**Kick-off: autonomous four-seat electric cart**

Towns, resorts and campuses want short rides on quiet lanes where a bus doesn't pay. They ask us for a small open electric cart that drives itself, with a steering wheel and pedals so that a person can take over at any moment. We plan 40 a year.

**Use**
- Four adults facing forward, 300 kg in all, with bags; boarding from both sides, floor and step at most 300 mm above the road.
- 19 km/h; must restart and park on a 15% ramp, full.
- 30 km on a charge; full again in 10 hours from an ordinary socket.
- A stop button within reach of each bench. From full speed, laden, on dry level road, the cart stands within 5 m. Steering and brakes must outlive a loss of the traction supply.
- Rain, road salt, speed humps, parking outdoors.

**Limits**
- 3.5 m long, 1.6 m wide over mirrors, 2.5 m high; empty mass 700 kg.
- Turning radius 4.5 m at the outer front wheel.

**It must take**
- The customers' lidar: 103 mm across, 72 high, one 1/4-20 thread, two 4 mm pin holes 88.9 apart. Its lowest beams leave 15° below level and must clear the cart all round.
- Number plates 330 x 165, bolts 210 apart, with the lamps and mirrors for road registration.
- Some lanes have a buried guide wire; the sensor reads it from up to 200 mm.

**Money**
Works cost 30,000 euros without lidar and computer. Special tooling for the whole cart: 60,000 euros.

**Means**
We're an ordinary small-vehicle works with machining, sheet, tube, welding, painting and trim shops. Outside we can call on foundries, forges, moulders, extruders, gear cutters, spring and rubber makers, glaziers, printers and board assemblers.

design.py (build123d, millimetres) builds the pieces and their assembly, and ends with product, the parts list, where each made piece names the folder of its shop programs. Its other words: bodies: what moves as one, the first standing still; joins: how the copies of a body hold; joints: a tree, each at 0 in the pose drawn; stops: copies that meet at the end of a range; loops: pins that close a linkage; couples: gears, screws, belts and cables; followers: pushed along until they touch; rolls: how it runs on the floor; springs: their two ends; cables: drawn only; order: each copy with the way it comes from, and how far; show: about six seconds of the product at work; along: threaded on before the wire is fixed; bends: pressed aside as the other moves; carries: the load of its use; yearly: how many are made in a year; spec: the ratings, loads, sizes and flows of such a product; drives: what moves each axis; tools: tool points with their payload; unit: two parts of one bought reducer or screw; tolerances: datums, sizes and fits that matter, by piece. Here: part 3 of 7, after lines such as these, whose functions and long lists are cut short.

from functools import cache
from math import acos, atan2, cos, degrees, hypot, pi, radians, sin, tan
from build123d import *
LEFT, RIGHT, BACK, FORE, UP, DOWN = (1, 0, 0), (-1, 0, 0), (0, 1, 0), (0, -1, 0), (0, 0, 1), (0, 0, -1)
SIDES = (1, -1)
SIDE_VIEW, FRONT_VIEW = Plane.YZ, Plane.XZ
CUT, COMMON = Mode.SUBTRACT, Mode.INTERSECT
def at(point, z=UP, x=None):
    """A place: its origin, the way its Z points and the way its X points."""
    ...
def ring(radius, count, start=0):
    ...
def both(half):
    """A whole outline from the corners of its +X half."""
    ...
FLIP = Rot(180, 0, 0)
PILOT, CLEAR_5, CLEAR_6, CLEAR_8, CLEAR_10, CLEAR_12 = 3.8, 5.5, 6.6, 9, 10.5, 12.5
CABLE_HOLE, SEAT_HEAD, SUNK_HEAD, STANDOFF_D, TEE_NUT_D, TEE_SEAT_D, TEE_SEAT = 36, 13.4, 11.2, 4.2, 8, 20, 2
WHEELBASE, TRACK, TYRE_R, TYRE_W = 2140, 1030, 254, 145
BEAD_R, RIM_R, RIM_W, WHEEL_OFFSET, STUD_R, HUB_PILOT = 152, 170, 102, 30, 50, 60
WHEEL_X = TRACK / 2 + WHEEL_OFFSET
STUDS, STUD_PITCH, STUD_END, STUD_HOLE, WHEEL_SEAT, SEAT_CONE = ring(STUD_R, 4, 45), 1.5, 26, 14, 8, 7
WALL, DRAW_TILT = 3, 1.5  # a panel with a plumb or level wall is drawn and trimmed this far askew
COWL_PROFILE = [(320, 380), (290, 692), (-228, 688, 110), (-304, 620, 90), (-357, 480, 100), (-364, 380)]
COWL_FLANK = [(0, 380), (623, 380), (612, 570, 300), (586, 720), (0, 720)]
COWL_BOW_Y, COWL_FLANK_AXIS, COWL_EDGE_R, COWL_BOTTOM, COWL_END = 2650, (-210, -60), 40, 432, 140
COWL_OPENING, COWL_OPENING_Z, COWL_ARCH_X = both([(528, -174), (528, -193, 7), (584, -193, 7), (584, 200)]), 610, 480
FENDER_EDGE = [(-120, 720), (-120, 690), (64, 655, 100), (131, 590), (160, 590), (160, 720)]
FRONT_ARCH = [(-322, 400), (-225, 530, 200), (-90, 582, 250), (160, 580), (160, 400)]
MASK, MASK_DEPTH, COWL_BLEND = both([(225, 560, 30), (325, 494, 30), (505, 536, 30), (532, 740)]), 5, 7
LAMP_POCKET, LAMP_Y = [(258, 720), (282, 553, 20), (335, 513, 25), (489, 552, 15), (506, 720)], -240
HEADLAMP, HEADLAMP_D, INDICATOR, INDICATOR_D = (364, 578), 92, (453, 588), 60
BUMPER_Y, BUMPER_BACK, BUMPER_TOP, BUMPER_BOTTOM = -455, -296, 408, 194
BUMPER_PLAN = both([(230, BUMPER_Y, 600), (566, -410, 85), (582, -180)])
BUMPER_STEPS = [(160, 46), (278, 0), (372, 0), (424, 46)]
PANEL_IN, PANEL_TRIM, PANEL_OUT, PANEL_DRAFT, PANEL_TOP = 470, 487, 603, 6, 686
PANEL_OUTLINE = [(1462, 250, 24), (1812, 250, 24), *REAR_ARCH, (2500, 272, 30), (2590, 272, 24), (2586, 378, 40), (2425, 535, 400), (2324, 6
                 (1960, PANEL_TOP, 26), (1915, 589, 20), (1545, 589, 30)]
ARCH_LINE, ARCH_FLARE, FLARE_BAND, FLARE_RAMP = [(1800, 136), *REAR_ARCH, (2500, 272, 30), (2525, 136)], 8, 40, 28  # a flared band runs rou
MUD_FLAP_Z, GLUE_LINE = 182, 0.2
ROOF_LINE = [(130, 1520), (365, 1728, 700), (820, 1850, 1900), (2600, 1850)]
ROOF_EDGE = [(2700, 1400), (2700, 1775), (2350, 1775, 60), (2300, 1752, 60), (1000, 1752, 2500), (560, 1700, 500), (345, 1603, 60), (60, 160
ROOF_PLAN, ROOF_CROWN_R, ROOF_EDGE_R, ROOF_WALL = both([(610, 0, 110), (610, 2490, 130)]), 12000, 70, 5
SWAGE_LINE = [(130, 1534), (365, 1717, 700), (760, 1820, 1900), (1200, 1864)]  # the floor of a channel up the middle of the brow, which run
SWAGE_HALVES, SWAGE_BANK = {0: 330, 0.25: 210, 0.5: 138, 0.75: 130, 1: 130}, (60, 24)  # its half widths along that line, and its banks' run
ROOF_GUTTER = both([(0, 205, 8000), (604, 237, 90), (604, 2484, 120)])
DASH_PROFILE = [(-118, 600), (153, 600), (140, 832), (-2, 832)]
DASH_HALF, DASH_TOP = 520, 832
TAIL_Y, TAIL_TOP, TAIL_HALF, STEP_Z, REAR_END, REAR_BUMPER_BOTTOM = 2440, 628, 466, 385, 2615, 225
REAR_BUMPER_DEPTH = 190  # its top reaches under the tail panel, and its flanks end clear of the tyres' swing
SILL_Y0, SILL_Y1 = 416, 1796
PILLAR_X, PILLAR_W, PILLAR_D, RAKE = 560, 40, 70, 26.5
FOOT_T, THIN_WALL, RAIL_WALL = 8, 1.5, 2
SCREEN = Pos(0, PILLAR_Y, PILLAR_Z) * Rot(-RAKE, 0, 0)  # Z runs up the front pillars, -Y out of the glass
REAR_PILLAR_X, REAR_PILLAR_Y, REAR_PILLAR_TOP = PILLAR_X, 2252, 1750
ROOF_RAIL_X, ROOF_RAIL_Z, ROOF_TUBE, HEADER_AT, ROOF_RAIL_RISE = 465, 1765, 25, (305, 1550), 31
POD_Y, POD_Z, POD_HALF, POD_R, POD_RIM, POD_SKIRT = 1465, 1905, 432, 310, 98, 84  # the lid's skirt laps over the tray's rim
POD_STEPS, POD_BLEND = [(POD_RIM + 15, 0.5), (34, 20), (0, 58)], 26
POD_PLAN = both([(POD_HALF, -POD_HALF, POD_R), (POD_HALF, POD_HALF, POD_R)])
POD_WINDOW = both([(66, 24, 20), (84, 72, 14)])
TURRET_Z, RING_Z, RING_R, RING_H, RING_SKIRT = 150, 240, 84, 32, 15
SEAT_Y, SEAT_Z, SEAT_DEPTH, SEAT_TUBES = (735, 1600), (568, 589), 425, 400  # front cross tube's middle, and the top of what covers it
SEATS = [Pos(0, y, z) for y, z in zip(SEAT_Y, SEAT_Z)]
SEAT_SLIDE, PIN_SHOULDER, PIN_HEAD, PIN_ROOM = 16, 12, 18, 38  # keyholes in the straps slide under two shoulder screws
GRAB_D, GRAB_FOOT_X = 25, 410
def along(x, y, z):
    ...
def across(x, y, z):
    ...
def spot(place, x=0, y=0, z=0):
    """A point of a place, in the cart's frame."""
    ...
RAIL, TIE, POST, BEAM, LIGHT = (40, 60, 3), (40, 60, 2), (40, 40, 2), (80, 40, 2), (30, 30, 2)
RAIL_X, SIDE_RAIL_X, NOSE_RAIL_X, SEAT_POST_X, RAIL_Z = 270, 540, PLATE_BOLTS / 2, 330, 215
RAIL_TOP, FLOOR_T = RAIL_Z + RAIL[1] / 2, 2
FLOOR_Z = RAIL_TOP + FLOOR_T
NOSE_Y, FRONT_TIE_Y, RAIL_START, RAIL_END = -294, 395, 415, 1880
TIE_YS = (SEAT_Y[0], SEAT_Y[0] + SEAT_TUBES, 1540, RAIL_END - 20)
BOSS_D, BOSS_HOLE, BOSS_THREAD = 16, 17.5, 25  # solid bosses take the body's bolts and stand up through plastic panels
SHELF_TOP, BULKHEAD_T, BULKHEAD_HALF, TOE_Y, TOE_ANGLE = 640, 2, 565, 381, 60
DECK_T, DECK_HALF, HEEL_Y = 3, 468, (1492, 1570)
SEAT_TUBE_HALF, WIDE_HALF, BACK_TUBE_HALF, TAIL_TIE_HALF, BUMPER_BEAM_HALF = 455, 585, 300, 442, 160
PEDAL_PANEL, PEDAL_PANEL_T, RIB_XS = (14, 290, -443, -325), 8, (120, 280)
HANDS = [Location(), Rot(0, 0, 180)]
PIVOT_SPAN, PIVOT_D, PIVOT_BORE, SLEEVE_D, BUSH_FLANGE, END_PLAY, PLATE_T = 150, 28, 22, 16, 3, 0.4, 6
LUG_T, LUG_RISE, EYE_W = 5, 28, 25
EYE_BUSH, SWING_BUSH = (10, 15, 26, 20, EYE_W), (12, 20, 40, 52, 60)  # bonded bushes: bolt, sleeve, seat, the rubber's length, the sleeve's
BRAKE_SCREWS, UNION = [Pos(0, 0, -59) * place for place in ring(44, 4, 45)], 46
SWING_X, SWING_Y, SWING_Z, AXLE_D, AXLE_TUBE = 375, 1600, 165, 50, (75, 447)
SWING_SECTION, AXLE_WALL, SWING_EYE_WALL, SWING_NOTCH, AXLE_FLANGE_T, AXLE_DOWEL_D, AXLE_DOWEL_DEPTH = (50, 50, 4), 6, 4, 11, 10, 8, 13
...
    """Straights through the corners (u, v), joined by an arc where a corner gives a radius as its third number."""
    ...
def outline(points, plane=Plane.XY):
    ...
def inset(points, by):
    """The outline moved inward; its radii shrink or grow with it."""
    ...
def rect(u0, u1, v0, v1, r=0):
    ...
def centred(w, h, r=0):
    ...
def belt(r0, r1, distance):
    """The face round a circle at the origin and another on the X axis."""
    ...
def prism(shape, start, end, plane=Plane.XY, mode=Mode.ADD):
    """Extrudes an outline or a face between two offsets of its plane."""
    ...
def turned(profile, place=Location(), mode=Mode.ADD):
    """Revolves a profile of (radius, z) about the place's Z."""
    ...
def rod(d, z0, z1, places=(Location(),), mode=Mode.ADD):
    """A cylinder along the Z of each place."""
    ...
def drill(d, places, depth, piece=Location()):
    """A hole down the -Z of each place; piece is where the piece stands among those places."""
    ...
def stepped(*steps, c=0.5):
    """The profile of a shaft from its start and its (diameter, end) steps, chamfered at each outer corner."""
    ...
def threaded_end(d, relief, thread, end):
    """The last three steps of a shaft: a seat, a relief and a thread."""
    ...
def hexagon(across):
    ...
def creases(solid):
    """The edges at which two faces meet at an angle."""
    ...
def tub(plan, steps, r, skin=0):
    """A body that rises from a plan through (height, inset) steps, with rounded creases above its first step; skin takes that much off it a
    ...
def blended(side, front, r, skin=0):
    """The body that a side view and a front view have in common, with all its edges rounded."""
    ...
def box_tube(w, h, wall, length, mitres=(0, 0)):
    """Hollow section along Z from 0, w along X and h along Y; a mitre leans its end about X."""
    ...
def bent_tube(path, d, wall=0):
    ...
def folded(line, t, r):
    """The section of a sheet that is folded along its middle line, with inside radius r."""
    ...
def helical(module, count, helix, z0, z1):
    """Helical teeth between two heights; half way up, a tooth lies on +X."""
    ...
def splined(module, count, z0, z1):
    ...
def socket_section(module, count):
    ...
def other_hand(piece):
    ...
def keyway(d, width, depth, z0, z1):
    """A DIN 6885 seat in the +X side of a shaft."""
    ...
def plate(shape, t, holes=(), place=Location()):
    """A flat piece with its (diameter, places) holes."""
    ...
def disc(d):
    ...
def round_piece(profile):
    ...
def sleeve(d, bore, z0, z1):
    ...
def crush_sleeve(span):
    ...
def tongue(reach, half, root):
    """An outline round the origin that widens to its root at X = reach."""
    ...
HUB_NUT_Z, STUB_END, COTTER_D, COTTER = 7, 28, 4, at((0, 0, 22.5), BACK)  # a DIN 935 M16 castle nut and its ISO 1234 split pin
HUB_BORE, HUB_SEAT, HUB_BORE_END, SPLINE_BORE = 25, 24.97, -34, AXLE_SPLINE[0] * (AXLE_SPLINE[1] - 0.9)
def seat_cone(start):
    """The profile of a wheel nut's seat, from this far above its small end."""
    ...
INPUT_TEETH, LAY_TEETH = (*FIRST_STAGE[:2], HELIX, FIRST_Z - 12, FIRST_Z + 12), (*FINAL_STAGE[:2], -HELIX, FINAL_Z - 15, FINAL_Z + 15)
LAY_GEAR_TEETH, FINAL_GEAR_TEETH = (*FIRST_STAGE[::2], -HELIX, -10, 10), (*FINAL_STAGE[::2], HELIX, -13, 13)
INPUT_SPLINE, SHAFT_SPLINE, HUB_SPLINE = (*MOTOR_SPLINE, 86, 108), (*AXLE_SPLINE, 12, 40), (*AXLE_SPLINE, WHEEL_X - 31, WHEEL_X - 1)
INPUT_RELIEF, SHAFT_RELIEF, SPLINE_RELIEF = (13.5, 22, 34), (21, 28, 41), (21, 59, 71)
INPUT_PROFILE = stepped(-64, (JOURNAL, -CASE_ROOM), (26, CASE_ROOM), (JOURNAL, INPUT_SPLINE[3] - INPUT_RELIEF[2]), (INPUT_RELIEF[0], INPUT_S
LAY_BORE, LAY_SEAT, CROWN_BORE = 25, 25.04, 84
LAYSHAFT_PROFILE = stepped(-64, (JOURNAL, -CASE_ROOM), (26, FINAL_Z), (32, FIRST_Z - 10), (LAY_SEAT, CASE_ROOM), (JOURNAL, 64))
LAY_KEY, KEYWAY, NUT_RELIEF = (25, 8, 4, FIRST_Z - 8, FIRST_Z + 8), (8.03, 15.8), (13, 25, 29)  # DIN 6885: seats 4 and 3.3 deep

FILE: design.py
HALF_SHAFT_PROFILE = stepped(SHAFT_SPLINE[3] - 1, (SHAFT_RELIEF[0], SHAFT_SPLINE[2] + SHAFT_RELIEF[2]), (24, 80), (30, WHEEL_X - 77), (AXLE_JOURNAL, WHEEL_X - 62),
                             (HUB_SEAT, WHEEL_X + STUB_END - SPLINE_RELIEF[2]), *threaded_end(SPLINE_RELIEF[0], NUT_RELIEF, 16, WHEEL_X + STUB_END), c=0.55)


def make_input_shaft():
    with BuildPart() as p:
        turned(INPUT_PROFILE)
        helical(*INPUT_TEETH)
        splined(*INPUT_SPLINE)
    return p.part


def make_layshaft():
    with BuildPart() as p:
        turned(LAYSHAFT_PROFILE)
        helical(*LAY_TEETH)
        keyway(*LAY_KEY)
    return p.part


def make_lay_gear():
    with BuildPart() as p:
        helical(*LAY_GEAR_TEETH)
        rod(LAY_BORE, *LAY_GEAR_TEETH[3:], mode=CUT)
        prism(rect(0, KEYWAY[1], -KEYWAY[0] / 2, KEYWAY[0] / 2), *LAY_GEAR_TEETH[3:], mode=CUT)
    return p.part


def make_final_gear():
    with BuildPart() as p:
        helical(*FINAL_GEAR_TEETH)
        rod(CROWN_BORE, *FINAL_GEAR_TEETH[3:], mode=CUT)
        rod(8, *FINAL_GEAR_TEETH[3:], CROWN_SCREWS, CUT)
    return p.part


def make_differential_case():
    with BuildPart() as p:
        turned(stepped(-64, (35, -CASE_ROOM), (43, -48), (CROWN_BORE - 0.1, FINAL_Z + 13), (116, FINAL_Z + 21), (84, 22), (43, CASE_ROOM), (35, 64)))
        rod(25, -64, 64, mode=CUT)
        rod(32.1, 10, 41, [Location(), FLIP], CUT)
        rod(CLEAR_8, FINAL_Z + 13, FINAL_Z + 21, CROWN_SCREWS, CUT)
    return p.part


def make_side_gear():
    with BuildPart() as p:
        rod(32, 10.1, 40.9)
        prism(socket_section(*AXLE_SPLINE), 10, 41, mode=CUT)
    return p.part


def make_half_shaft():
    with BuildPart() as p:
        turned(HALF_SHAFT_PROFILE)
        splined(*SHAFT_SPLINE)
        splined(*HUB_SPLINE)
        rod(COTTER_D, -9, 9, [Pos(0, 0, WHEEL_X) * COTTER], CUT)
    return p.part


def make_axle_tube():
    return sleeve(AXLE_D, AXLE_D - 2 * AXLE_WALL, *AXLE_TUBE)


def make_axle_flange():
    """Faced and drilled after welding, in line with the wheel bearing's seat."""
    return plate(disc(120), AXLE_FLANGE_T, [(AXLE_D + 0.3, [Location()]), (CLEAR_10, AXLE_SCREWS), (AXLE_DOWEL_D, AXLE_DOWELS)])


AXLE_END_PROFILE = [(AXLE_D / 2 + 0.1, -110), (30, -110), (33, -107), (33, -72), (52.5, -72), (53, -71.5), (53, -62.5), (52.5, -62), (26.5, -62), (SEAT_52 / 2, -62.5), (SEAT_52 / 2, -77), (21, -77), (21, -87), (18, -87),
                (18, AXLE_TUBE[1] - WHEEL_X), (AXLE_D / 2 + 0.1, AXLE_TUBE[1] - WHEEL_X)]


def make_axle_end():
    """Socket for the tube, seats for a lip seal and a 6205, and the brake's flange."""
    with BuildPart() as p:
        turned(AXLE_END_PROFILE)
        drill(8, BRAKE_SCREWS, 13)
    return p.part


def make_trailing_arm():
    with BuildPart() as p:
        box_tube(*SWING_SECTION, SWING_RUN.length - 2 * SWING_NOTCH)
        rod(SWING_EYE_D, -25, 25, [at((0, 0, -SWING_NOTCH), LEFT)], CUT)
        rod(AXLE_D, -25, 25, [at((0, 0, SWING_RUN.length - SWING_NOTCH), LEFT)], CUT)
    return p.part


def make_knee_brace():
    """Closes a triangle with a trailing arm and its axle tube, which takes the side load off the arm's root."""
    with BuildPart() as p:
        box_tube(*SWING_SECTION, KNEE_LENGTH, KNEE_MITRES)
        rod(AXLE_D, -60, 60, [KNEE_SEAT], CUT)
    return p.part


def make_swing_eye():
    return sleeve(SWING_EYE_D, SWING_BUSH[2], -SWING_BUSH[3] / 2, SWING_BUSH[3] / 2)


def make_axle_lug():
    reach = AXLE_LUG_RUN.length
    return plate([(10, -21), (reach + 15, -15, 13), (reach + 15, 15, 13), (10, 21)], LUG_T, [(AXLE_D, [Location()]), (CLEAR_10, [Pos(reach, 0)])])


MOTOR_POSTS = [Rot(0, 0, MOTOR_RISE - 90) * at((MOTOR_D / 2 + 14, 0, z), LEFT) for z in (120, 160, 200)]


def make_motor_stator():
    with BuildPart() as p:
        turned(stepped(CASE_H - 1.8, (55.95, CASE_H), (MOTOR_D, CASE_H + 20), (MOTOR_D - 6, MOTOR_END - 20), (MOTOR_D, MOTOR_END), c=0.8))
        rod(14, -20, 0, MOTOR_POSTS)
        rod(101, 120, 290, mode=CUT)
        rod(30.1, CASE_H - 2, MOTOR_END, mode=CUT)
        rod(8, CASE_H, CASE_H + 20, MOTOR_SCREWS, CUT)
        rod(6, MOTOR_END - 14, MOTOR_END, PARK_SCREWS, CUT)
    return p.part


def make_motor_rotor():
    with BuildPart() as p:
        turned(stepped(84, (30, 120.2), (100, 289.8), (30, MOTOR_END), (10, PARK_END + 12)))
        prism(hexagon(19), MOTOR_END, MOTOR_END + 16)
        prism(socket_section(*MOTOR_SPLINE), 84, 110, mode=CUT)
    return p.part


def make_parking_brake():
    with BuildPart() as p:
        turned([(16, MOTOR_END), (65, MOTOR_END), (65, PARK_END, 3), (7, PARK_END), (7, MOTOR_END + 18), (16, MOTOR_END + 18), (16, MOTOR_END + 14), (48, MOTOR_END + 14), (48, MOTOR_END + 5), (16, MOTOR_END + 5)])
        rod(CLEAR_6, MOTOR_END, PARK_END, PARK_SCREWS, CUT)
        rod(4, PARK_END - 9, PARK_END, ENCODER_SCREWS, CUT)
    return p.part


def make_parking_brake_disc():
    with BuildPart() as p:
        rod(94, MOTOR_END + 5.2, MOTOR_END + 13.8)
        prism(hexagon(19.05), MOTOR_END, PARK_END, mode=CUT)
    return p.part


def make_motor_encoder():
    with BuildPart() as p:
        turned(stepped(PARK_END, (70, PARK_END + 3), (48, PARK_END + 18)))
        rod(11, PARK_END, PARK_END + 13, mode=CUT)
        rod(4.5, PARK_END, PARK_END + 3, ENCODER_SCREWS, CUT)
    return p.part


# ---------------------------------------------------------------- Steering and pedals

def make_rack_housing():
    tower, low = STEER_RACK.inverse() * PINION, RAIL_TOP - spot(STEER_RACK).Z
    with BuildPart() as p:
        turned(stepped(-104, (36, -94), (42, 94), (36, 104)), at((0, 0, 0), LEFT))
        prism(rect(-120, 120, -15, 52, 8), low, low + 8)
        prism(rect(-80, 80, -12, 12), low + 8, -10)
        rod(20, -RAIL[2] - 17, -RAIL[2] - 8, [STEER_RACK.inverse() * bolt for bolt in GEAR_BOLTS])
        rod(36, -14, 64, [tower])
        prism(centred(146, 40, 15), 64, 72, Plane(tower))
        rod(22.1, -110, 110, [at((0, 0, 0), LEFT)], CUT)
        rod(12.1, -10, 72, [tower], CUT)
        rod(24.1, 30, 45, [tower], CUT)
        drill(8, [tower * screw for screw in ASSIST_SCREWS], 17)
        drill(8, GEAR_BOLTS, RAIL[2] + 17, STEER_RACK)
    return p.part


def make_rack_bar():
    with BuildPart() as p:
        turned(stepped(-RACK_HALF - 4, (30, 17 - RACK_HALF), (22, RACK_HALF - 17), (30, RACK_HALF + 4)), at((0, 0, 0), LEFT))
        with Locations((RACK_HALF, 0, 0), (-RACK_HALF, 0, 0)):
            Sphere(11.05, rotation=(0, 90, 0), mode=CUT)
    return p.part


def make_steering_pinion():
    with BuildPart() as p:
        turned(stepped(-9.8, (12, 30.1), (24, 44.9), (12, 74)))
        prism(hexagon(PINION_HEX - HEX_PLAY), 74, 90)
    return p.part


def make_tie_rod():
    with BuildPart() as p:
        Sphere(11)
        rod(12, 0, TIE_RUNS[0].length - 28)
    return p.part


def make_bellows():
    folds = [(24 - 3 * (k % 2), 112 + 10 * k) for k in range(11)]
    return round_piece([(18, 97), (20, 97), (20, 108), *folds, (22, 218), (20.5, 218), *[(r - 1.5, z) for r, z in folds[::-1]], (18, 108)])


def make_assist_case():
    with BuildPart() as p:
        prism(centred(146, 40, 15), 72, 80)
        turned(stepped(80, (40, 120), (100, 170), (56, 215), c=3))
        turned(stepped(-45, (40, 45), (72, 175), c=3), at((0, -52, 145), RIGHT))
        prism(rect(-120, -50, -110, -85, 4), 115, 175)  # driver and its socket
        rod(20.1, 72, 215, mode=CUT)
        rod(84, 135, 155, mode=CUT)
        drill(CLEAR_8, ASSIST_SCREWS, 9)
    return p.part


def make_assist_shaft():
    with BuildPart() as p:
        turned(stepped(74, (20, 135.1), (82, 154.9), (20, PINION_LENGTH - 26)))
        prism(hexagon(PINION_HEX), 74, 94, mode=CUT)
        drill(6, YOKE_PINS[1:], 32, PINION)
    return p.part


def make_joint_yoke():
    with BuildPart() as p:
        turned(stepped(22, (45, 26), (32, 52)))
        for s in SIDES:
            prism([(-9, 23), (-9, -9, 8.5), (9, -9, 8.5), (9, 23)], s * 14, s * 20, SIDE_VIEW)
        rod(8.1, -21, 21, [at((0, 0, 0), LEFT)], CUT)
        rod(20.04, 26, 52, mode=CUT)
        drill(6, YOKE_PINS[:1], 33, YOKES[0])
    return p.part


def make_joint_cross():
    with BuildPart() as p:
        Box(15, 15, 15)
        for arm in (LEFT, BACK):
            turned(stepped(-20, (8, -13.9), (11, 13.9), (8, 20)), at((0, 0, 0), arm))
    return p.part


COLUMN_BORE, (COLUMN_LOW, COLUMN_HIGH) = 40, COLUMN_TUBE
COLUMN_TUBE_PROFILE = [(21.5, COLUMN_LOW), (COLUMN_D / 2, COLUMN_LOW), (COLUMN_D / 2, COLUMN_HIGH), (21.5, COLUMN_HIGH), (SEAT_42 / 2, COLUMN_HIGH - 0.5), (SEAT_42 / 2, COLUMN_HIGH - 12), (COLUMN_BORE / 2, COLUMN_HIGH - 12),
                       (COLUMN_BORE / 2, COLUMN_LOW + 12), (SEAT_42 / 2, COLUMN_LOW + 12), (SEAT_42 / 2, COLUMN_LOW + 0.5)]  # seats for two 6004
COLUMN_RELIEF, COLUMN_KEY = (9.4, 16.5, 20), (20, 6, 3.5, 568, 593)
COLUMN_SHAFT_PROFILE = stepped(26, (JOURNAL, COLUMN_LOW + 12), (25, COLUMN_HIGH - 12), *threaded_end(JOURNAL, COLUMN_RELIEF, 12, 618))


def make_column_tube():
    return round_piece(COLUMN_TUBE_PROFILE)


def make_column_flange():
    with BuildPart() as p:
        with BuildSketch():
            RectangleRounded(120, 70, 8)
            SlotOverall(54.6, COLUMN_D + 0.3, rotation=90, mode=CUT)
        extrude(amount=FOOT_T)
        drill(CLEAR_8, COLUMN_BOLTS, FOOT_T, COLUMN_PLATE)
    return p.part


def make_column_shaft():
    with BuildPart() as p:
        turned(COLUMN_SHAFT_PROFILE)
        keyway(*COLUMN_KEY)
        drill(6, YOKE_PINS[:1], 32, COLUMN)
    return p.part


def make_hand_wheel():
    r = HAND_WHEEL_D / 2 - 14
    with BuildPart() as p:
        turned([(20, 584), (r, 634), (r, 646), (20, 599)])
        prism([(-200, 16), (-200, -12), (-40, -34, 20), (-16, -200), (16, -200), (40, -34, 20), (200, -12), (200, 16), (0, 44, 100)], 560, 660, mode=COMMON)
        turned([(10.02, COLUMN_TUBE[1]), (13, COLUMN_TUBE[1]), (13, 563), (28, 563), (44, 590), (44, 622, 5), (20, 622), (20, 599), (10.02, 599)])
        with Locations((0, 0, COLUMN_LENGTH)):
            Torus(r, 14, rotation=(0, 0, 45))
        prism(rect(0, 12.7, -3, 3), 559, 600, mode=CUT)
    return p.part


def make_brake_pedal():
    """Its tail meets the toe board at rest, its heel at full stroke."""
    pressed = [tuple(spot(Rot(0, 0, PEDAL_SWING), u, v))[:2] for u, v in ((245, -LUG_RISE), (255, -LUG_RISE), (318, 13), (318, 25), (262, 25), (235, 12))]
    return plate([(-34, -LUG_RISE), (-26, -LUG_RISE), (18, -22, 20), (32, 9, 10), (70, 9, 20), *pressed, (47, 49, 60), (-18, 22, 20), (-34, -18)], PEDAL_T,
                 [(PIVOT_D + 0.3, [Location()]), (PIN_HOLE, [Pos(PUSH_EYE), Pos(PULL_EYE)])])


def make_pedal_hub():
    return sleeve(PIVOT_D, PIVOT_BORE, -PEDAL_HUB / 2, PEDAL_HUB / 2)


def make_pedal_sleeve():
    return crush_sleeve(2 * PEDAL_GAP)


def make_pedal_plate():
    return plate(centred(100, 60, 10), 4)


def make_pedal_rubber():
    return plate(centred(100, 60, 10), 4)


def make_master_cylinder():
    with BuildPart() as p:
        prism(centred(76, 34, 12), -12, 0)
        rod(32, -110, -12)
        prism(rect(-20, 20, -58, -12, 8), -100, -50)  # feed chamber
        rod(20, -14, 0, [REAR_PORT])
        rod(19.1, -60, -8, mode=CUT)
        rod(14, -8, 0, mode=CUT)
        drill(10, [REAR_PORT], 11)
        drill(8, MASTER_SCREWS, PEDAL_PANEL_T + 13)
    return p.part


def make_brake_piston():
    """The push rod's ball seats deep inside it, so that it isn't cocked."""
    r = PUSH_BALL / 2 + 0.05
    with BuildPart() as p:
        turned([(0, -41), (9.5, -41), (9.5, -8), (6.5, -8), (r, PISTON_SEAT + 5), (r, PISTON_SEAT), (0, PISTON_SEAT)])
        with Locations((0, 0, PISTON_SEAT)):
            Sphere(r, mode=CUT)
    return p.part


def make_push_rod():
    with BuildPart() as p:
        turned(stepped(-PUSH_RUN.length, (7, 12 - PUSH_RUN.length), (8, -CLEVIS_SLOT - 3)))
        with Locations((0, 0, -PUSH_RUN.length)):
            Sphere(PUSH_BALL / 2)
    return p.part


def make_clevis():
    """DIN 71752 G 8 x 16; its pin lies at the origin."""
    with BuildPart() as p:
        prism([(-8, -20), (8, -20), (8, 10, 7), (-8, 10, 7)], -8, 8, SIDE_VIEW)
        rod(14, -CLEVIS_END, -20)
        prism(centred(PEDAL_T + 0.3, 20), -CLEVIS_SLOT, 10, mode=CUT)
        rod(8, -CLEVIS_END, -CLEVIS_SLOT, mode=CUT)
        rod(8, -8, 8, [at((0, 0, 0), LEFT)], CUT)
    return p.part


CLIP_GROOVE = (8.3, 9.05)


def make_clevis_pin():
    return round_piece(stepped(-11, (12, -8), (7.98, CLIP_GROOVE[0]), (6, CLIP_GROOVE[1]), (7.98, 11.5), c=0.2))


def make_clevis_clip():
    return plate(disc(12) - disc(6) - outline(rect(-7, 0, -2.6, 2.6)), 0.7)


def make_proportioning_valve():
    with BuildPart() as p:
        turned(stepped(-9, (10, 0), (18, VALVE_LENGTH - 8), (14, VALVE_LENGTH)))
        prism(hexagon(19), 0, 12)
    return p.part


def make_brake_motor():
    with BuildPart() as p:
        turned(stepped(-4, (30, 0), (62, 70), (56, 150), (40, 165), c=1))
        prism(centred(24, 36, 4), -20, 0, Plane(BRAKE_SOCKET))
        rod(18.1, -4, 30, mode=CUT)
        rod(30, 20, 30, mode=CUT)
        drill(5, BRAKE_MOTOR_SCREWS, 18)
    return p.part


LEVER_SQUARE = 11


def make_brake_motor_shaft():
    with BuildPart() as p:
        turned(stepped(PEDAL_T / 2, (18, 35.1), (29, 44.9)))
        prism(centred(LEVER_SQUARE, LEVER_SQUARE, 1), 0.3 - PEDAL_T / 2, PEDAL_T / 2)
        rod(6, -PEDAL_T / 2, 12, mode=CUT)
    return p.part


def make_brake_lever():
    return plate(belt(17, 12, LEVER_ARM) - outline(centred(LEVER_SQUARE + 0.1, LEVER_SQUARE + 0.1, 1)), PEDAL_T, [(PIN_HOLE, [Pos(LEVER_ARM, 0)])])


def make_pull_link():
    """The lever's pin pulls at the end of the slot; when a foot brakes, the slot runs past it."""
    eye = PIN_SHOULDER + 0.25
    with BuildPart() as p:
        with BuildSketch():
            SlotCenterPoint((LINK_RUN.length / 2, 0), (0, 0), LINK_W)
            SlotCenterPoint((LOST_MOTION / 2, 0), (0, 0), eye, mode=CUT)
            with Locations((LINK_RUN.length, 0)):
                Circle(eye / 2, mode=CUT)
        extrude(amount=LINK_T)
    return p.part


def make_link_pin():
    with BuildPart() as p:
        turned(stepped(-20, (8, 0), (PIN_SHOULDER, LINK_T + LINK_PLAY), (PIN_HEAD, LINK_T + LINK_PLAY + 4), c=0.3))
        prism(hexagon(5), LINK_T, LINK_T + LINK_PLAY + 4, mode=CUT)
    return p.part


def make_link_seal():
    """Shuts the toe board's slot round the pull link."""
    return plate(outline(inset(centred(*LINK_SLOT), -12)) - outline(centred(LINK_T + 1, LINK_W + 9, 1)), 2)


ACCELERATOR_PIVOT = at((0, 0, LUG_RISE + 3), LEFT, BACK)


def make_accelerator_base():
    with BuildPart() as p:
        prism(rect(-40, 40, -40, 40, 6), 0, 3)
        for s in SIDES:
            prism([(-25, 3), (25, 3), (20, 50, 14), (-20, 50, 14)], s * 7.2, s * 22, SIDE_VIEW)
        rod(10, -8, 8, [ACCELERATOR_PIVOT])
        drill(CLEAR_5, ACCELERATOR_SCREWS, 4)
    return p.part


def make_accelerator_pedal():
    pressed = Rot(0, 0, PEDAL_SWING)
    arm = [tuple(spot(pressed, u, v))[:2] for u, v in ((215, -6), (230, -LUG_RISE - 3), (240, -LUG_RISE - 3), (270, 14), (200, 14))]
    with BuildPart() as p:
        prism([(-34, -LUG_RISE), (-26, -LUG_RISE), (8, -12), *arm, (-8, 15, 12), (-34, -18)], -7, 7)
        prism(rect(180, 300, 12, 22, 3), -28, 28, Plane(pressed))
        rod(10.1, -7, 7, mode=CUT)
    return p.part


# ---------------------------------------------------------------- Electrics

def electric_unit(size, posts=(), fins=False, hole=CLEAR_5):
    """A case on a mounting flange, with terminal posts on top and a socket in its front."""
    w, d, h = size
    with BuildPart() as p:
        prism(centred(w, d, 4), 0, 3)
        prism(centred(w - 32, d, 5), 3, h)
        if fins:
            prism(Sketch([outline(rect(x, x + 6, -d, d)) for x in range(26 - w // 2, w // 2 - 28, 12)]), h - 12, h, mode=CUT)
        if posts:
            rod(14, h, h + POST_H, [Pos(post) for post in posts])
        prism(rect(25 - w / 2, w / 2 - 25, SOCKET_Z - 6, SOCKET_Z + 6, 2), d / 2 - SOCKET_DEPTH, d / 2, FRONT_VIEW, CUT)
        drill(hole, feet(size), 4)
    return p.part


BATTERY_POSTS = [(0, -60), (0, 60)]
CONTROLLER_POSTS = [(60, -50), (-60, -50), (-20, 40), (20, 40), (60, 40)]  # plus, minus, U, V, W

PAIR_POSTS, CONVERTER_POSTS, FUSE_BOX_POSTS = [(-20, 0), (20, 0)], [(x, -45) for x in range(-36, 37, 24)], [(x, 15) for x in range(-75, 76, 25)]
FUSE_POSTS = dict(zip(("5 A", "contactor", "30 A", "in"), [(x, 0) for x in range(-27, 28, 18)]))
MAIN_FUSE_POSTS, TIMER_POSTS = [(28, 0), (-28, 0), (0, 0)], [(12, 0), (-12, 0)]  # left pack, right pack, out; trigger, supply
RELAY_POSTS = dict(zip(("computer", "board", "fuse box", "buffer", "key line", "brake", "hub", "minus"), [(x, y) for y in (11, -11) for x in range(-30, 31, 20)]))


def make_battery():
    w, d, h = BATTERY
    with BuildPart() as p:
        prism(centred(w - 60, d + 38, 6), 0, 4)
        prism(centred(w, d, 10), 0, h)
        rod(18, h, h + POST_H, [Pos(post) for post in BATTERY_POSTS])
        drill(CLEAR_8, BATTERY_BOLTS[:4], 5, BATTERIES[0])
    return p.part


TRAY_FOLD = (TRAY_T, 2)
TRAY_LINE = both([(TRAY_HALF - TRAY_T / 2, TRAY_Z + 30), (TRAY_HALF - TRAY_T / 2, TRAY_Z - TRAY_T / 2)])


def make_electronics_tray():
    with BuildPart() as p:
        prism(folded(TRAY_LINE, *TRAY_FOLD), -TRAY_YS[1], -TRAY_YS[0], FRONT_VIEW)
        drill(TRAY_HOLE, TRAY_SCREWS, 5)
        drill(PILOT, TRAY_UNIT_SCREWS, 6)
        drill(STANDOFF_D, [PCB_AT * hole for hole in PCB_HOLES], 11)
        drill(CABLE_HOLE, TRAY_GROMMETS, 3)
    return p.part


def make_cable_cleat():
    with BuildPart() as p:
        prism(centred(16, 64, 3), 0, 3)
        prism(centred(16, 28), 3, 22)
        rod(5, -9, 9, [at((0, s * 6, SOCKET_Z), LEFT) for s in SIDES], CUT)
        drill(CLEAR_5, CLEAT_SCREWS, 4, CLEAT)
    return p.part


def make_interface_board():
    return plate(centred(*PCB), PCB_T, [(3.2, PCB_HOLES)])


def panel_switch(head):
    """A 22 mm panel device with the given steps above its collar."""
    return round_piece(stepped(-40, (20, -14), (22, 0), (30, 8), *head, c=1))


def make_stop_console():
    return plate(belt(38, 24, CONSOLE_REACH), PLATE_T, [(COLUMN_D + 0.3, [CONSOLE]), (SWITCH_HOLE, STOP_BUTTONS[:1])], CONSOLE)


def make_stop_plate():
    return plate(tongue(STOP_DROP - GRAB_D / 2, 28, 28), PLATE_T, [(SWITCH_HOLE, [Location()])])


def make_stalk_switch():
    with BuildPart() as p:
        prism(belt(30, 20, 45), 0, 30)
        turned(stepped(60, (11, 150), (18, 195), c=2), at((0, 0, 15), LEFT))
        rod(COLUMN_D, 0, 30, mode=CUT)
    return p.part


ISOLATOR_POSTS = [Pos(s * 12, 0, -SKIRT_T - 40 - POST_H) for s in SIDES]


def make_isolator():
    with BuildPart() as p:
        turned(stepped(-SKIRT_T - 40, (60, -SKIRT_T), (22, 10), c=1))
        prism(rect(-10, 10, 9, 34, 4), -4, 4, SIDE_VIEW)
        rod(14, 0, POST_H, ISOLATOR_POSTS)
    return p.part


def make_horn():
    return round_piece(stepped(-18, (8, 0), (30, 10), (72, 28), (50, 32), c=1))


RESERVOIR_DEPTH = 90


def make_reservoir():
    return round_piece(stepped(-RESERVOIR_DEPTH, (10, 12 - RESERVOIR_DEPTH), (45, -13), (INDICATOR_D - LAMP_RIM - 1, 0), (INDICATOR_D, 4), (50, 18), c=1))


def make_touch_screen():
    with BuildPart() as p:
        turned(stepped(-14, (22, 0), (40, 5), (18, 40)))
        prism(rect(-100, 100, 0, 125, 8), -10, 10, Plane(Pos(0, 0, 30) * Rot(105, 0, 0)))
    return p.part


def make_display():
    w, h, t = DISPLAY_SIZE
    with BuildPart() as p:
        prism(centred(w, h, 8), 0, t)
        prism(centred(w - 24, h - 24), t - 2, t, mode=CUT)
        drill(4, DISPLAY_SCREWS, 13)
    return p.part


def round_lamp(d, dome):
    """A domed lens in a bezel, on a threaded neck."""
    r, neck = d / 2, (d - LAMP_RIM) / 2 - 0.5
    return round_piece([(0, -20), (neck - 6, -20), (neck, -13), (neck, 0), (r, 0), (r, 5), (r - 4, 5), (r * 0.45, 5 + dome, r * 0.9), (0, 5 + dome)])


def lamp_nut(d):
    return sleeve(d - 2, d - LAMP_RIM - 1, 0, 6)


# ---------------------------------------------------------------- Body panels, drawn in the body's own frame

@cache
def cowl_body(skin):
    """The nose: a bowed face and top between two barrelled flanks."""
    with BuildPart() as p:
        turned([(COWL_BOW_Y - y, z, r) for y, z, r in inset(COWL_PROFILE, skin)], Pos(0, COWL_BOW_Y, 0))
        flank = [(x - COWL_FLANK_AXIS[0] if x > 100 else 0, z, r) for x, z, r in inset(COWL_FLANK, skin)]
        for s in SIDES:
            turned(flank, Pos(s * COWL_FLANK_AXIS[0], COWL_FLANK_AXIS[1], 0) * Rot(0, 0, 90), COMMON)
        fillet([e for e in creases(p.part) if (e @ 0.5).Z > 400 and (e @ 0.5).Y < 250], COWL_EDGE_R - skin)
    return p.part


@cache
def cowl_shape(skin):
    """The nose with its sunk mask and the two lamp pockets."""
    with BuildPart() as mask:
        prism(inset(MASK, -skin), 100, 500, FRONT_VIEW)
        turned([(COWL_BOW_Y - y, z, r) for y, z, r in inset(COWL_PROFILE, skin + MASK_DEPTH)], Pos(0, COWL_BOW_Y, 0), CUT)
        fillet([e for e in creases(mask.part) if -490 < (e @ 0.5).Y < -101 and (e @ 0.5).Z < 700], COWL_BLEND + skin)
    with BuildPart() as pockets:
        for s in SIDES:
            prism([(s * x, z, r) for x, z, r in inset(LAMP_POCKET, -skin)], -LAMP_Y - skin, 500, FRONT_VIEW)
        fillet(pockets.edges().group_by(Axis.Y)[-1], COWL_BLEND + skin)
    with BuildPart() as p:
        add(cowl_body(skin))
        add([mask.part, pockets.part], mode=CUT)
        fillet([e for e in creases(p.part) if (e @ 0.5).Y < -101 and (e @ 0.5).Z > 450], COWL_BLEND - skin)
    return p.part


def make_cowl():
    with BuildPart() as p:
        add(cowl_shape(0))
        add(cowl_shape(WALL), mode=CUT)
        prism(rect(-500, COWL_END, COWL_BOTTOM, 800), -700, 700, SIDE_VIEW.rotated((DRAW_TILT, 0, 0)), COMMON)
        prism(COWL_OPENING, COWL_OPENING_Z, 800, mode=CUT)
        for s in SIDES:
            prism(FRONT_ARCH, s * COWL_ARCH_X, s * 700, SIDE_VIEW, CUT)
            prism(FENDER_EDGE, s * COWL_ARCH_X, s * 700, SIDE_VIEW, CUT)
        drill(HEADLAMP_D - LAMP_RIM, HEADLAMPS, 10)
        drill(INDICATOR_D - LAMP_RIM, INDICATORS, 10)
        drill(CLEAR_5, COWL_SCREWS, 10)
    return p.part


def bumper_shape(skin):
    with BuildPart() as p:
        add(tub(BUMPER_PLAN, BUMPER_STEPS, 0, skin))
        prism(inset([(-500, BUMPER_BOTTOM + 10), (-100, BUMPER_BOTTOM - 10), (-100, BUMPER_TOP + 10), (-500, BUMPER_TOP - 10)], skin), -700, 700, SIDE_VIEW, COMMON)
        fillet([e for e in creases(p.part) if (e @ 0.5).Y < -240], 16 - skin)
    return p.part


def make_front_bumper():
    with BuildPart() as p:
        add(bumper_shape(0))
        add(bumper_shape(WALL), mode=CUT)
        split(bisect_by=FRONT_VIEW.offset(-BUMPER_BACK))
        drill(CLEAR_5, FRONT_PLATE_SCREWS + BUMPER_SCREWS, 30)
    return p.part


def panel_shape(skin):
    """A tray that is drawn along +X; its two ledges stay level."""
    def section(x):
        draft = PANEL_DRAFT * (x - PANEL_IN) / (PANEL_OUT - PANEL_IN)
        return Pos(0, 0, draft) * outline(inset(PANEL_OUTLINE, skin + draft), SIDE_VIEW.offset(x))

    face = PANEL_OUT - skin
    with BuildPart() as p:
        prism(rect(1400, 2700, 0, 750), PANEL_IN - 20, face, SIDE_VIEW)
        loft([outline(inset(ARCH_LINE, -wide), SIDE_VIEW.offset(x)) for wide, x in ((FLARE_BAND + FLARE_RAMP, face), (FLARE_BAND, face + ARCH_FLARE))], ruled=True)
        fillet([e for e in creases(p.part) if (e @ 0.5).X > face - 1 and 1500 < (e @ 0.5).Y < 2650 and 10 < (e @ 0.5).Z < 740], 40)
        loft([section(PANEL_IN - 15), section(PANEL_OUT + 15)], ruled=True, mode=COMMON)
        fillet([e for e in creases(p.part) if (e @ 0.5).X > face - 1], 14 - skin)
    return p.part


@cache
def make_left_side_panel():
    with BuildPart() as p:
        add(panel_shape(0))
        add(panel_shape(WALL), mode=CUT)
        split(bisect_by=SIDE_VIEW.rotated((0, -DRAW_TILT, 0)).offset(PANEL_TRIM))
        drill(BOSS_HOLE, REAR_PILLAR_BOLTS, 15)
        drill(CLEAR_5, PANEL_SCREWS, 10)
    return p.part


def make_right_side_panel():
    return other_hand(make_left_side_panel())


def arch_shape(skin):
    """The room inside the rear wheel arch, less the glue line."""
    def section(x):
        draft = PANEL_DRAFT * (x - PANEL_IN) / (PANEL_OUT - PANEL_IN)
        return Pos(0, 0, draft) * outline(inset(ARCH_LINE, skin + GLUE_LINE - draft), SIDE_VIEW.offset(x))

    with BuildPart() as p:
        loft([section(PANEL_IN - 15), section(PANEL_OUT + 15)], ruled=True)
    return p.part


@cache
def make_left_arch_trim():
    with BuildPart() as p:
        add(arch_shape(0))
        add(arch_shape(WALL), mode=CUT)
        prism(rect(1700, 2700, MUD_FLAP_Z, 700), PANEL_IN, PANEL_OUT - 4, SIDE_VIEW, COMMON)
    return p.part


def make_right_arch_trim():
    return other_hand(make_left_arch_trim())


@cache
def roof_shape(skin):
    """A crowned top swept along the roof line, inside drafted sides, standing on the gutter's surface."""
    line = SIDE_VIEW * track(ROOF_LINE)
    start = Plane(line @ 0, x_dir=RIGHT, z_dir=line % 0)
    fall = 700 ** 2 / ROOF_CROWN_R / 2
    with BuildSketch() as crown:
        with BuildLine():
            ThreePointArc((-700, -fall - skin), (0, -skin), (700, -fall - skin))
            Polyline((700, -fall - skin), (700, -300), (-700, -300), (-700, -fall - skin))
        make_face()
    with BuildPart() as p:
        sweep(start * crown.face(), line)
        add(tub(ROOF_PLAN, [(1560, 7), (1900, 31)], 0, skin), mode=COMMON)
        fillet([e for e in creases(p.part) if (e @ 0.5).Z > 1570 and line.distance_to((0, (e @ 0.5).Y, (e @ 0.5).Z)) < 40], ROOF_EDGE_R - skin)
        prism(inset(ROOF_EDGE, skin - ROOF_WALL), -625, 625, SIDE_VIEW)
        fillet(p.edges(Select.NEW), 8 + skin)
        add(roof_swage(skin), mode=CUT)
    return p.part


SWAGE = SIDE_VIEW * track(SWAGE_LINE)


def roof_swage(skin):
    run, rise = SWAGE_BANK
    with BuildPart() as p:
        loft([outline(inset(both([(half, 0, 40), (half + run, rise)]), -skin), Plane(SWAGE @ u, x_dir=RIGHT, z_dir=SWAGE % u)) for u, half in SWAGE_HALVES.items()])
    return p.part


def make_roof():
    with BuildPart() as p:
        add(roof_shape(0))
        prism(ROOF_GUTTER, 1590, 1900, mode=COMMON)
        add(roof_shape(ROOF_WALL), mode=CUT)
        drill(ROOF_SLEEVE[0] + 2 * ROOF_FLOAT, RACK_BOLTS, 70)
        drill(ROOF_SLEEVE[0] + 2 * ROOF_FLOAT, BROW_SCREWS, 12)
        drill(ROOF_HOLE, [ROOF_GROMMET], 10)
    return p.part


def dash_shape(skin):
    """The dash stands on a flat rim."""
    with BuildPart() as p:
        add(blended(DASH_PROFILE, both([(DASH_HALF - 15, 560), (DASH_HALF - 38, 900)]), 24, skin))
        prism(rect(-600, 600, -200, 250), 500, SHELF_TOP + WALL - skin)
        fillet(p.edges(Select.NEW), 2 + skin)
    return p.part


def make_dash():
    with BuildPart() as p:
        add(dash_shape(0))
        prism(rect(-DASH_HALF - 8, DASH_HALF + 8, -103, 157), SHELF_TOP, 900, mode=COMMON)
        add(dash_shape(WALL), mode=CUT)
        drill(CLEAR_5, DASH_SCREWS, 10)
        drill(SWITCH_HOLE, [*DASH_SWITCHES, TOUCH_SCREEN], 10)
        drill(INDICATOR_D - LAMP_RIM, [RESERVOIR], 10)
        drill(ROOF_HOLE, [DASH_GROMMET], 10)
        drill(RIVET_NUT_D, FUSE_LID_SCREWS, 10)
        prism(centred(*FUSE_OPENING), -10, 1, Plane(FUSE_LID), CUT)
        drill(10, MARKER_LEADS, 10)
    return p.part


def make_fuse_lid():
    return plate(inset(centred(*FUSE_OPENING), -19), WALL, [(CLEAR_5, FUSE_LID_SCREWS)], FUSE_LID)


def pedestal_shape(skin):
    return tub(rect(-480, 480, -36, SEAT_TUBES + 36, 26), [(-150, 0), (0, 8)], 8, skin)


def make_pedestal_top():
    with BuildPart() as p:
        add(pedestal_shape(0))
        add(pedestal_shape(WALL), mode=CUT)
        split(bisect_by=Plane.XY.offset(-PEDESTAL_BAND))
        drill(BOSS_HOLE, SEAT_BOLTS + SEAT_PINS + BACK_BOLTS + GRAB_BOLTS, 15)
        drill(CLEAR_12, GRAB_FEET[:1], 15)
    return p.part


TAIL_FOLD = (WALL, 12)
TAIL_LINE = [(REAR_PILLAR_Y + 43, TAIL_TOP), (TAIL_Y - WALL / 2, TAIL_TOP - 6), (TAIL_Y - WALL / 2, STEP_Z + 1)]


def make_tail_panel():
    with BuildPart() as p:
        prism(folded(TAIL_LINE, *TAIL_FOLD), -TAIL_HALF, TAIL_HALF, SIDE_VIEW)
        drill(CLEAR_5, TAIL_SCREWS, 10)
        drill(CLEAR_5, LAMP_POD_SCREWS, 40)
        drill(20, TAIL_LEADS, 10)
        drill(GROMMETS["Lead"][0], [PLATE_LEAD], 10)
    return p.part


def step_shape(skin):
    return blended([(2320, 150), (REAR_END, 150), (REAR_END, STEP_Z), (2350, STEP_Z)], both([(TAIL_HALF + 10, 100), (TAIL_HALF - 8, 450)]), 18, skin)


def make_rear_bumper():
    with BuildPart() as p:
        add(step_shape(0))
        add(step_shape(WALL), mode=CUT)
        prism(rect(-REAR_BUMPER_DEPTH, 50, 0, 300), -500, 500, Plane(Pos(0, REAR_END, REAR_BUMPER_BOTTOM) * Rot(-DRAW_TILT, 0, 0) * SIDE_VIEW.location), COMMON)
        drill(BOSS_HOLE, STAY_BOLTS, 15)
        drill(CLEAR_5, REAR_PLATE_SCREWS, 10)
        drill(INDICATOR_D - LAMP_RIM, [REVERSING_LAMP], 10)
    return p.part


def pod_tray_shape(skin):
    return tub(POD_PLAN, POD_STEPS, POD_BLEND, skin)


def make_pod_tray():
    with BuildPart() as p:
        add(pod_tray_shape(0))
        add(pod_tray_shape(WALL), mode=CUT)
        split(bisect_by=Plane.XY.offset(POD_RIM), keep=Keep.BOTTOM)
        prism(POD_WINDOW, 350, 500, FRONT_VIEW, CUT)
        drill(CLEAR_5, POD_BOLTS, 20)
        drill(ROOF_HOLE, [POD_OUTLET], 20)
        drill(6, POD_DRAINS, 20)
    return p.part


def make_pod_seal():
    """Stuck round the tray's rim; the lid squeezes it by a third."""
    with BuildPart() as p:
        add(pod_tray_shape(-4.3))
        add(pod_tray_shape(0), mode=CUT)
        prism(centred(1000, 1000), POD_RIM - 12, POD_RIM - 2, mode=COMMON)
    return p.part


POD_PANE_T = 2
POD_PANE_FOLD = (POD_PANE_T, POD_BLEND - WALL - GLUE_LINE - POD_PANE_T)


def pod_pane_line():
    top, knee, foot = (Vector(y, z) for y, z, _ in inset([(d - POD_HALF, z) for z, d in POD_STEPS], WALL + GLUE_LINE + POD_PANE_T / 2))
    return [(q.X, q.Y) for q in (knee + (top - knee).normalized() * 48, knee, knee + (foot - knee).normalized() * 32)]


def make_pod_pane():
    with BuildPart() as p:
        prism(folded(pod_pane_line(), *POD_PANE_FOLD), -98, 98, SIDE_VIEW)
    return p.part


def pod_lid_shape(skin):
    """A shallow cone with a low round step, inside the pod's outline."""
    cone = inset([(-10, 60), (600, 60), (600, 96), (250, 141, 30), (225, TURRET_Z, 30), (-10, TURRET_Z)], skin)
    with BuildPart() as p:
        turned([(max(r, 0), z, edge) for r, z, edge in cone])
        add(tub(POD_PLAN, [(POD_SKIRT - 15, -2), (200, 6)], 0, skin), mode=COMMON)
        fillet([e for e in creases(p.part) if (e @ 0.5).Z > POD_RIM], 12 - skin)
    return p.part


def make_pod_lid():
    with BuildPart() as p:
        add(pod_lid_shape(0))
        add(pod_lid_shape(WALL), mode=CUT)
        split(bisect_by=Plane.XY.offset(POD_SKIRT))
        drill(LID_HOLE, [Pos(0, 0, TURRET_Z)], 10)
        drill(CLEAR_5, up(LID_POSTS, TURRET_Z), 10)
    return p.part


def make_turret():
    """Its neck slides over the lidar ring, so the lid comes off and the lidar stays as it was calibrated."""
    neck, top = RING_R + 0.3, RING_Z - TURRET_Z
    return round_piece([(160, 0), (160, 2), (104, 10, 32), (neck + 2.5, top), (neck, top), (neck, top - RING_SKIRT), (neck + 4, top - RING_SKIRT - 7), (102, 7, 35), (140, 0)])


# ---------------------------------------------------------------- Wheels

def make_wheel():
    """Z is the axle, outward; the mounting face lies at 0."""
    lip, back = RIM_W / 2 - WHEEL_OFFSET, -RIM_W / 2 - WHEEL_OFFSET
    with BuildPart() as p:
        turned([(HUB_PILOT / 2, 0), (72, 0), (100, 4), (136, 0), (136, -52), (BEAD_R - 5, -62), (BEAD_R - 5, back - 8), (RIM_R, back - 8), (RIM_R, back), (BEAD_R, back),
                (BEAD_R, -60), (141, -50), (141, -8), (BEAD_R, 2), (BEAD_R, lip), (RIM_R, lip), (RIM_R, lip + 10, 3), (RIM_R - 9, lip + 10, 3), (RIM_R - 13, lip + 1), (146, lip - 1), (140, 14),
                (75, 24, 100), (HUB_PILOT / 2, 20)])
        prism(Sketch([place * outline([(72, 0, 16), (128, -54, 9), (139, 0, 110), (128, 54, 9)]) for place in ring(0, 5, 54)]), -5, 40, mode=CUT)
        prism(Sketch([place * outline(rect(86, 133, -6, 6, 5.5)) for place in ring(0, 5, 90)]), -5, 40, mode=CUT)
        rod(STUD_HOLE, -1, 30, STUDS, CUT)
        rod(28, WHEEL_SEAT + SEAT_CONE, 30, STUDS, CUT)
        for stud in up(STUDS, WHEEL_SEAT):
            turned(seat_cone(-1), stud, CUT)
        rod(9, 0, 26, [Rot(0, 0, 54) * at((143, 0, 6), (-1, 0, 1))])  # valve
    return p.part


def make_wheel_cap():
    with BuildPart() as p:
        turned([(HUB_PILOT / 2, 10), (HUB_PILOT / 2, 24), (22, 33, 8), (0, 33), (0, 31), (21, 31), (HUB_PILOT / 2 - 2, 23), (HUB_PILOT / 2 - 2, 10)])
    return p.part


def make_tyre():
    w, bead, free = TYRE_W / 2, RIM_W / 2, BEAD_R - 3.5  # the bead is stretched onto its seat
    grooves = [(TYRE_R - deep, z + dz) for z in (36, 13) for deep, dz in ((0, 3), (6, 2), (6, -2), (0, -3))]
    outer = [(free, bead - 10), (free, bead), (RIM_R + 1, bead), (RIM_R + 4, bead + 11), (208, w + 3, 60), (TYRE_R, w - 7, 22), *grooves]
    inner = [(TYRE_R - 14, w - 16, 16), (206, w - 5, 40), (RIM_R + 2, bead - 8)]
    opposite = lambda half: [(q[0], -q[1], *q[2:]) for q in reversed(half)]
    with BuildPart() as p:
        turned(outer + opposite(outer) + opposite(inner) + inner)
    return p.part


# ---------------------------------------------------------------- Floor, sides and tail

def make_floor_mat():
    return plate(outline(rect(-526, 526, RAIL_START + 3, HEEL_Y[0] - 36, 10)) - outline(rect(-SEAT_TUBE_HALF - 3, SEAT_TUBE_HALF + 3, TIE_YS[0] - 23, TIE_YS[1] + 23, 3)), 4)


SILL_SECTION = [(-10, 0), (20, 0), (20, -52), (112, -52), (128, -36), (128, 0), (118, 11), *[(x - dx, 11 - dz) for x in range(108, 30, -16) for dx, dz in ((0, 0), (1, 1), (5, 1), (6, 0))], (20, 11), (20, 3), (-10, 3)]
SILL_HOLLOW = [(23, -49), (110.8, -49), (125, -34.8), (125, -1.2), (117, 7.5), (23, 7.5)]
SILLS = [at((SIDE_RAIL_X, SILL_Y1, RAIL_TOP), FORE, LEFT), at((-SIDE_RAIL_X, SILL_Y0, RAIL_TOP), BACK, RIGHT)]


def make_sill():
    with BuildPart() as p:
        prism(outline(SILL_SECTION) - outline(SILL_HOLLOW), WALL, SILL_Y1 - SILL_Y0 - WALL)
        drill(CLEAR_5, SILL_SCREWS[:4], 4, SILLS[0])
    return p.part


def make_sill_cap():
    """It covers the whole of the sill's sawn end."""
    return plate(SILL_SECTION, WALL)


SKIRT_FOLD = (SKIRT_T, 3)
SKIRT_LINE = both([(SKIRT_X, -0.5), (SKIRT_X, -SEAT_TUBES / 2 - 20 - SKIRT_T / 2)])
SKIRTS = [Pos(0, SEAT_Y[0] + SEAT_TUBES / 2, FLOOR_Z + 4.5) * hand for hand in HANDS]


def make_pedestal_skirt():
    with BuildPart() as p:
        prism(folded(SKIRT_LINE, *SKIRT_FOLD), 0, 200)
        drill(CLEAR_5, SKIRT_SCREWS, 3, SKIRTS[0])
        drill(SWITCH_HOLE, [ISOLATOR], 3, SKIRTS[0])
    return p.part


DECK_FOOT, DECK_TOP, DECK_END = FLOOR_Z + DECK_T / 2, SEAT_Z[1] - DECK_T / 2, REAR_PILLAR_Y - BEAM[0] / 2 - DECK_T / 2
DECK_FOLD = (DECK_T, 4)
DECK_LINE = [(HEEL_Y[0] - 32, DECK_FOOT), (HEEL_Y[0], DECK_FOOT), (HEEL_Y[1], DECK_TOP), (DECK_END, DECK_TOP), (DECK_END, PANEL_TOP - 8)]
DECK_HOLE = Pos(-420, 2150, SEAT_Z[1])
HEEL = at((0, HEEL_Y[0], DECK_FOOT), (0, DECK_FOOT - DECK_TOP, HEEL_Y[1] - HEEL_Y[0])) * Pos(0, 160, DECK_T / 2)  # the heel board's face; Y runs up it
HATCH, INLET = (516, 268, 15), HEEL * Pos(-370, -40, 0)
HEEL_EDGE_SCREWS = [HEEL * Pos(s * (DECK_HALF - 13), y, 0) for s in SIDES for y in (-130, 80)]
HATCH_SCREWS = [HEEL * Pos(s * (HATCH[0] / 2 + 9), y, 2) for s in SIDES for y in (-105, 105)]


def make_rear_deck():
    """The heel board and the lid of the electronics bay."""
    with BuildPart() as p:
        prism(folded(DECK_LINE, *DECK_FOLD), -DECK_HALF, DECK_HALF, SIDE_VIEW)
        drill(CLEAR_5, HEEL_SCREWS + DECK_SCREWS, 4)
        drill(CLEAR_8, [SEATS[1] * bolt for bolt in SEAT_BOLTS + REAR_BACK_BOLTS], 12)
        drill(BOSS_HOLE, each(SEATS[1:], SEAT_PINS), 4)
        drill(ROOF_HOLE, [DECK_HOLE], 4)
        drill(INDICATOR_D - LAMP_RIM, [INLET], 4)
        drill(PILOT, HATCH_SCREWS + HEEL_EDGE_SCREWS, 6)
        prism(centred(*HATCH), -5, 1, Plane(HEEL), CUT)
    return p.part


def make_service_hatch():
    """Behind it lie the branch fuses, the contactor and the electronics tray; the bay breathes through its slots."""
    slots = [Pos(x, y) * outline(centred(60, 5, 2)) for x in range(-200, 201, 80) for y in (-85, -73, -61, 96, 108, 120)]
    return plate(outline(inset(centred(*HATCH), -18)) - slots, 2, [(CLEAR_5, HATCH_SCREWS)], HEEL)


def make_dash_cheek():
    """Closes the footwell's side and trims the front wheel arch."""
    return plate(CHEEK, CHEEK_T, [(CLEAR_5, CHEEK_SCREWS[:3]), (INDICATOR_D - LAMP_RIM, SIDE_MARKERS[:1]), (CLEAR_8, MIRRORS[:1])], across(BULKHEAD_HALF, 0, 0))


def make_quarter_gusset():
    return plate(GUSSET, PANE_T, [(CLEAR_5, CHEEK_SCREWS[:3])], across(PANE_X, 0, 0))


def make_quarter_pane():
    foot, head = (tuple(spot(SCREEN, 0, PILLAR_D / 2 + 3, up))[1:] for up in (QUARTER_FOOT, QUARTER_HEAD))
    return plate([foot, (70, 662), *GUSSET[:3], (GUSSET[2][0], 1280, 500), (440, head[1]), head], PANE_T, [(INDICATOR_D - LAMP_RIM, SIDE_MARKERS[:1]), (CLEAR_8, MIRRORS[:1])], across(PANE_X, 0, 0))


def channel(width, t, back, slot, length):
    """A U section that opens toward -X; the floor of its slot lies at the origin."""
    with BuildPart() as p:
        prism([(back - width, -t / 2), (back, -t / 2), (back, t / 2), (back - width, t / 2), (back - width, slot / 2), (0, slot / 2), (0, -slot / 2), (back - width, -slot / 2)], 0, length)
    return p.part


def make_quarter_channel():
    return channel(12, 6, 3, PANE_T, QUARTER_HEAD - QUARTER_FOOT)


def make_quarter_edging():
    return channel(12, 6, 3, PANE_T, ZIP_TOP - 450)


def make_mirror():
    """X is up; the stud points to -Z."""
    with BuildPart() as p:
        add(blended(rect(-18, 18, 25, 165), rect(75, 225, 0, 200), 16))
        bent_tube(FRONT_VIEW * track([(0, 2), (0, 50, 25), (85, 50)]), 14)
        turned(stepped(-16, (8, 0), (36, 10), c=1))
    return p.part


def make_inside_mirror():
    with BuildPart() as p:
        prism(centred(56, 24, 6), 0, 3)
        bent_tube(SIDE_VIEW * track([(0, 2), (0, 14, 10), (26, 38)]), 14)
        prism(centred(250, 62, 24), -11, 11, Plane(Pos(0, 34, 48) * Rot(90 - ROOF_RAIL_RISE, 0, 0)))
        drill(CLEAR_5, INSIDE_MIRROR_SCREWS, 4, INSIDE_MIRROR)
    return p.part


LAMP_PODS = along(0, TAIL_Y, 0)
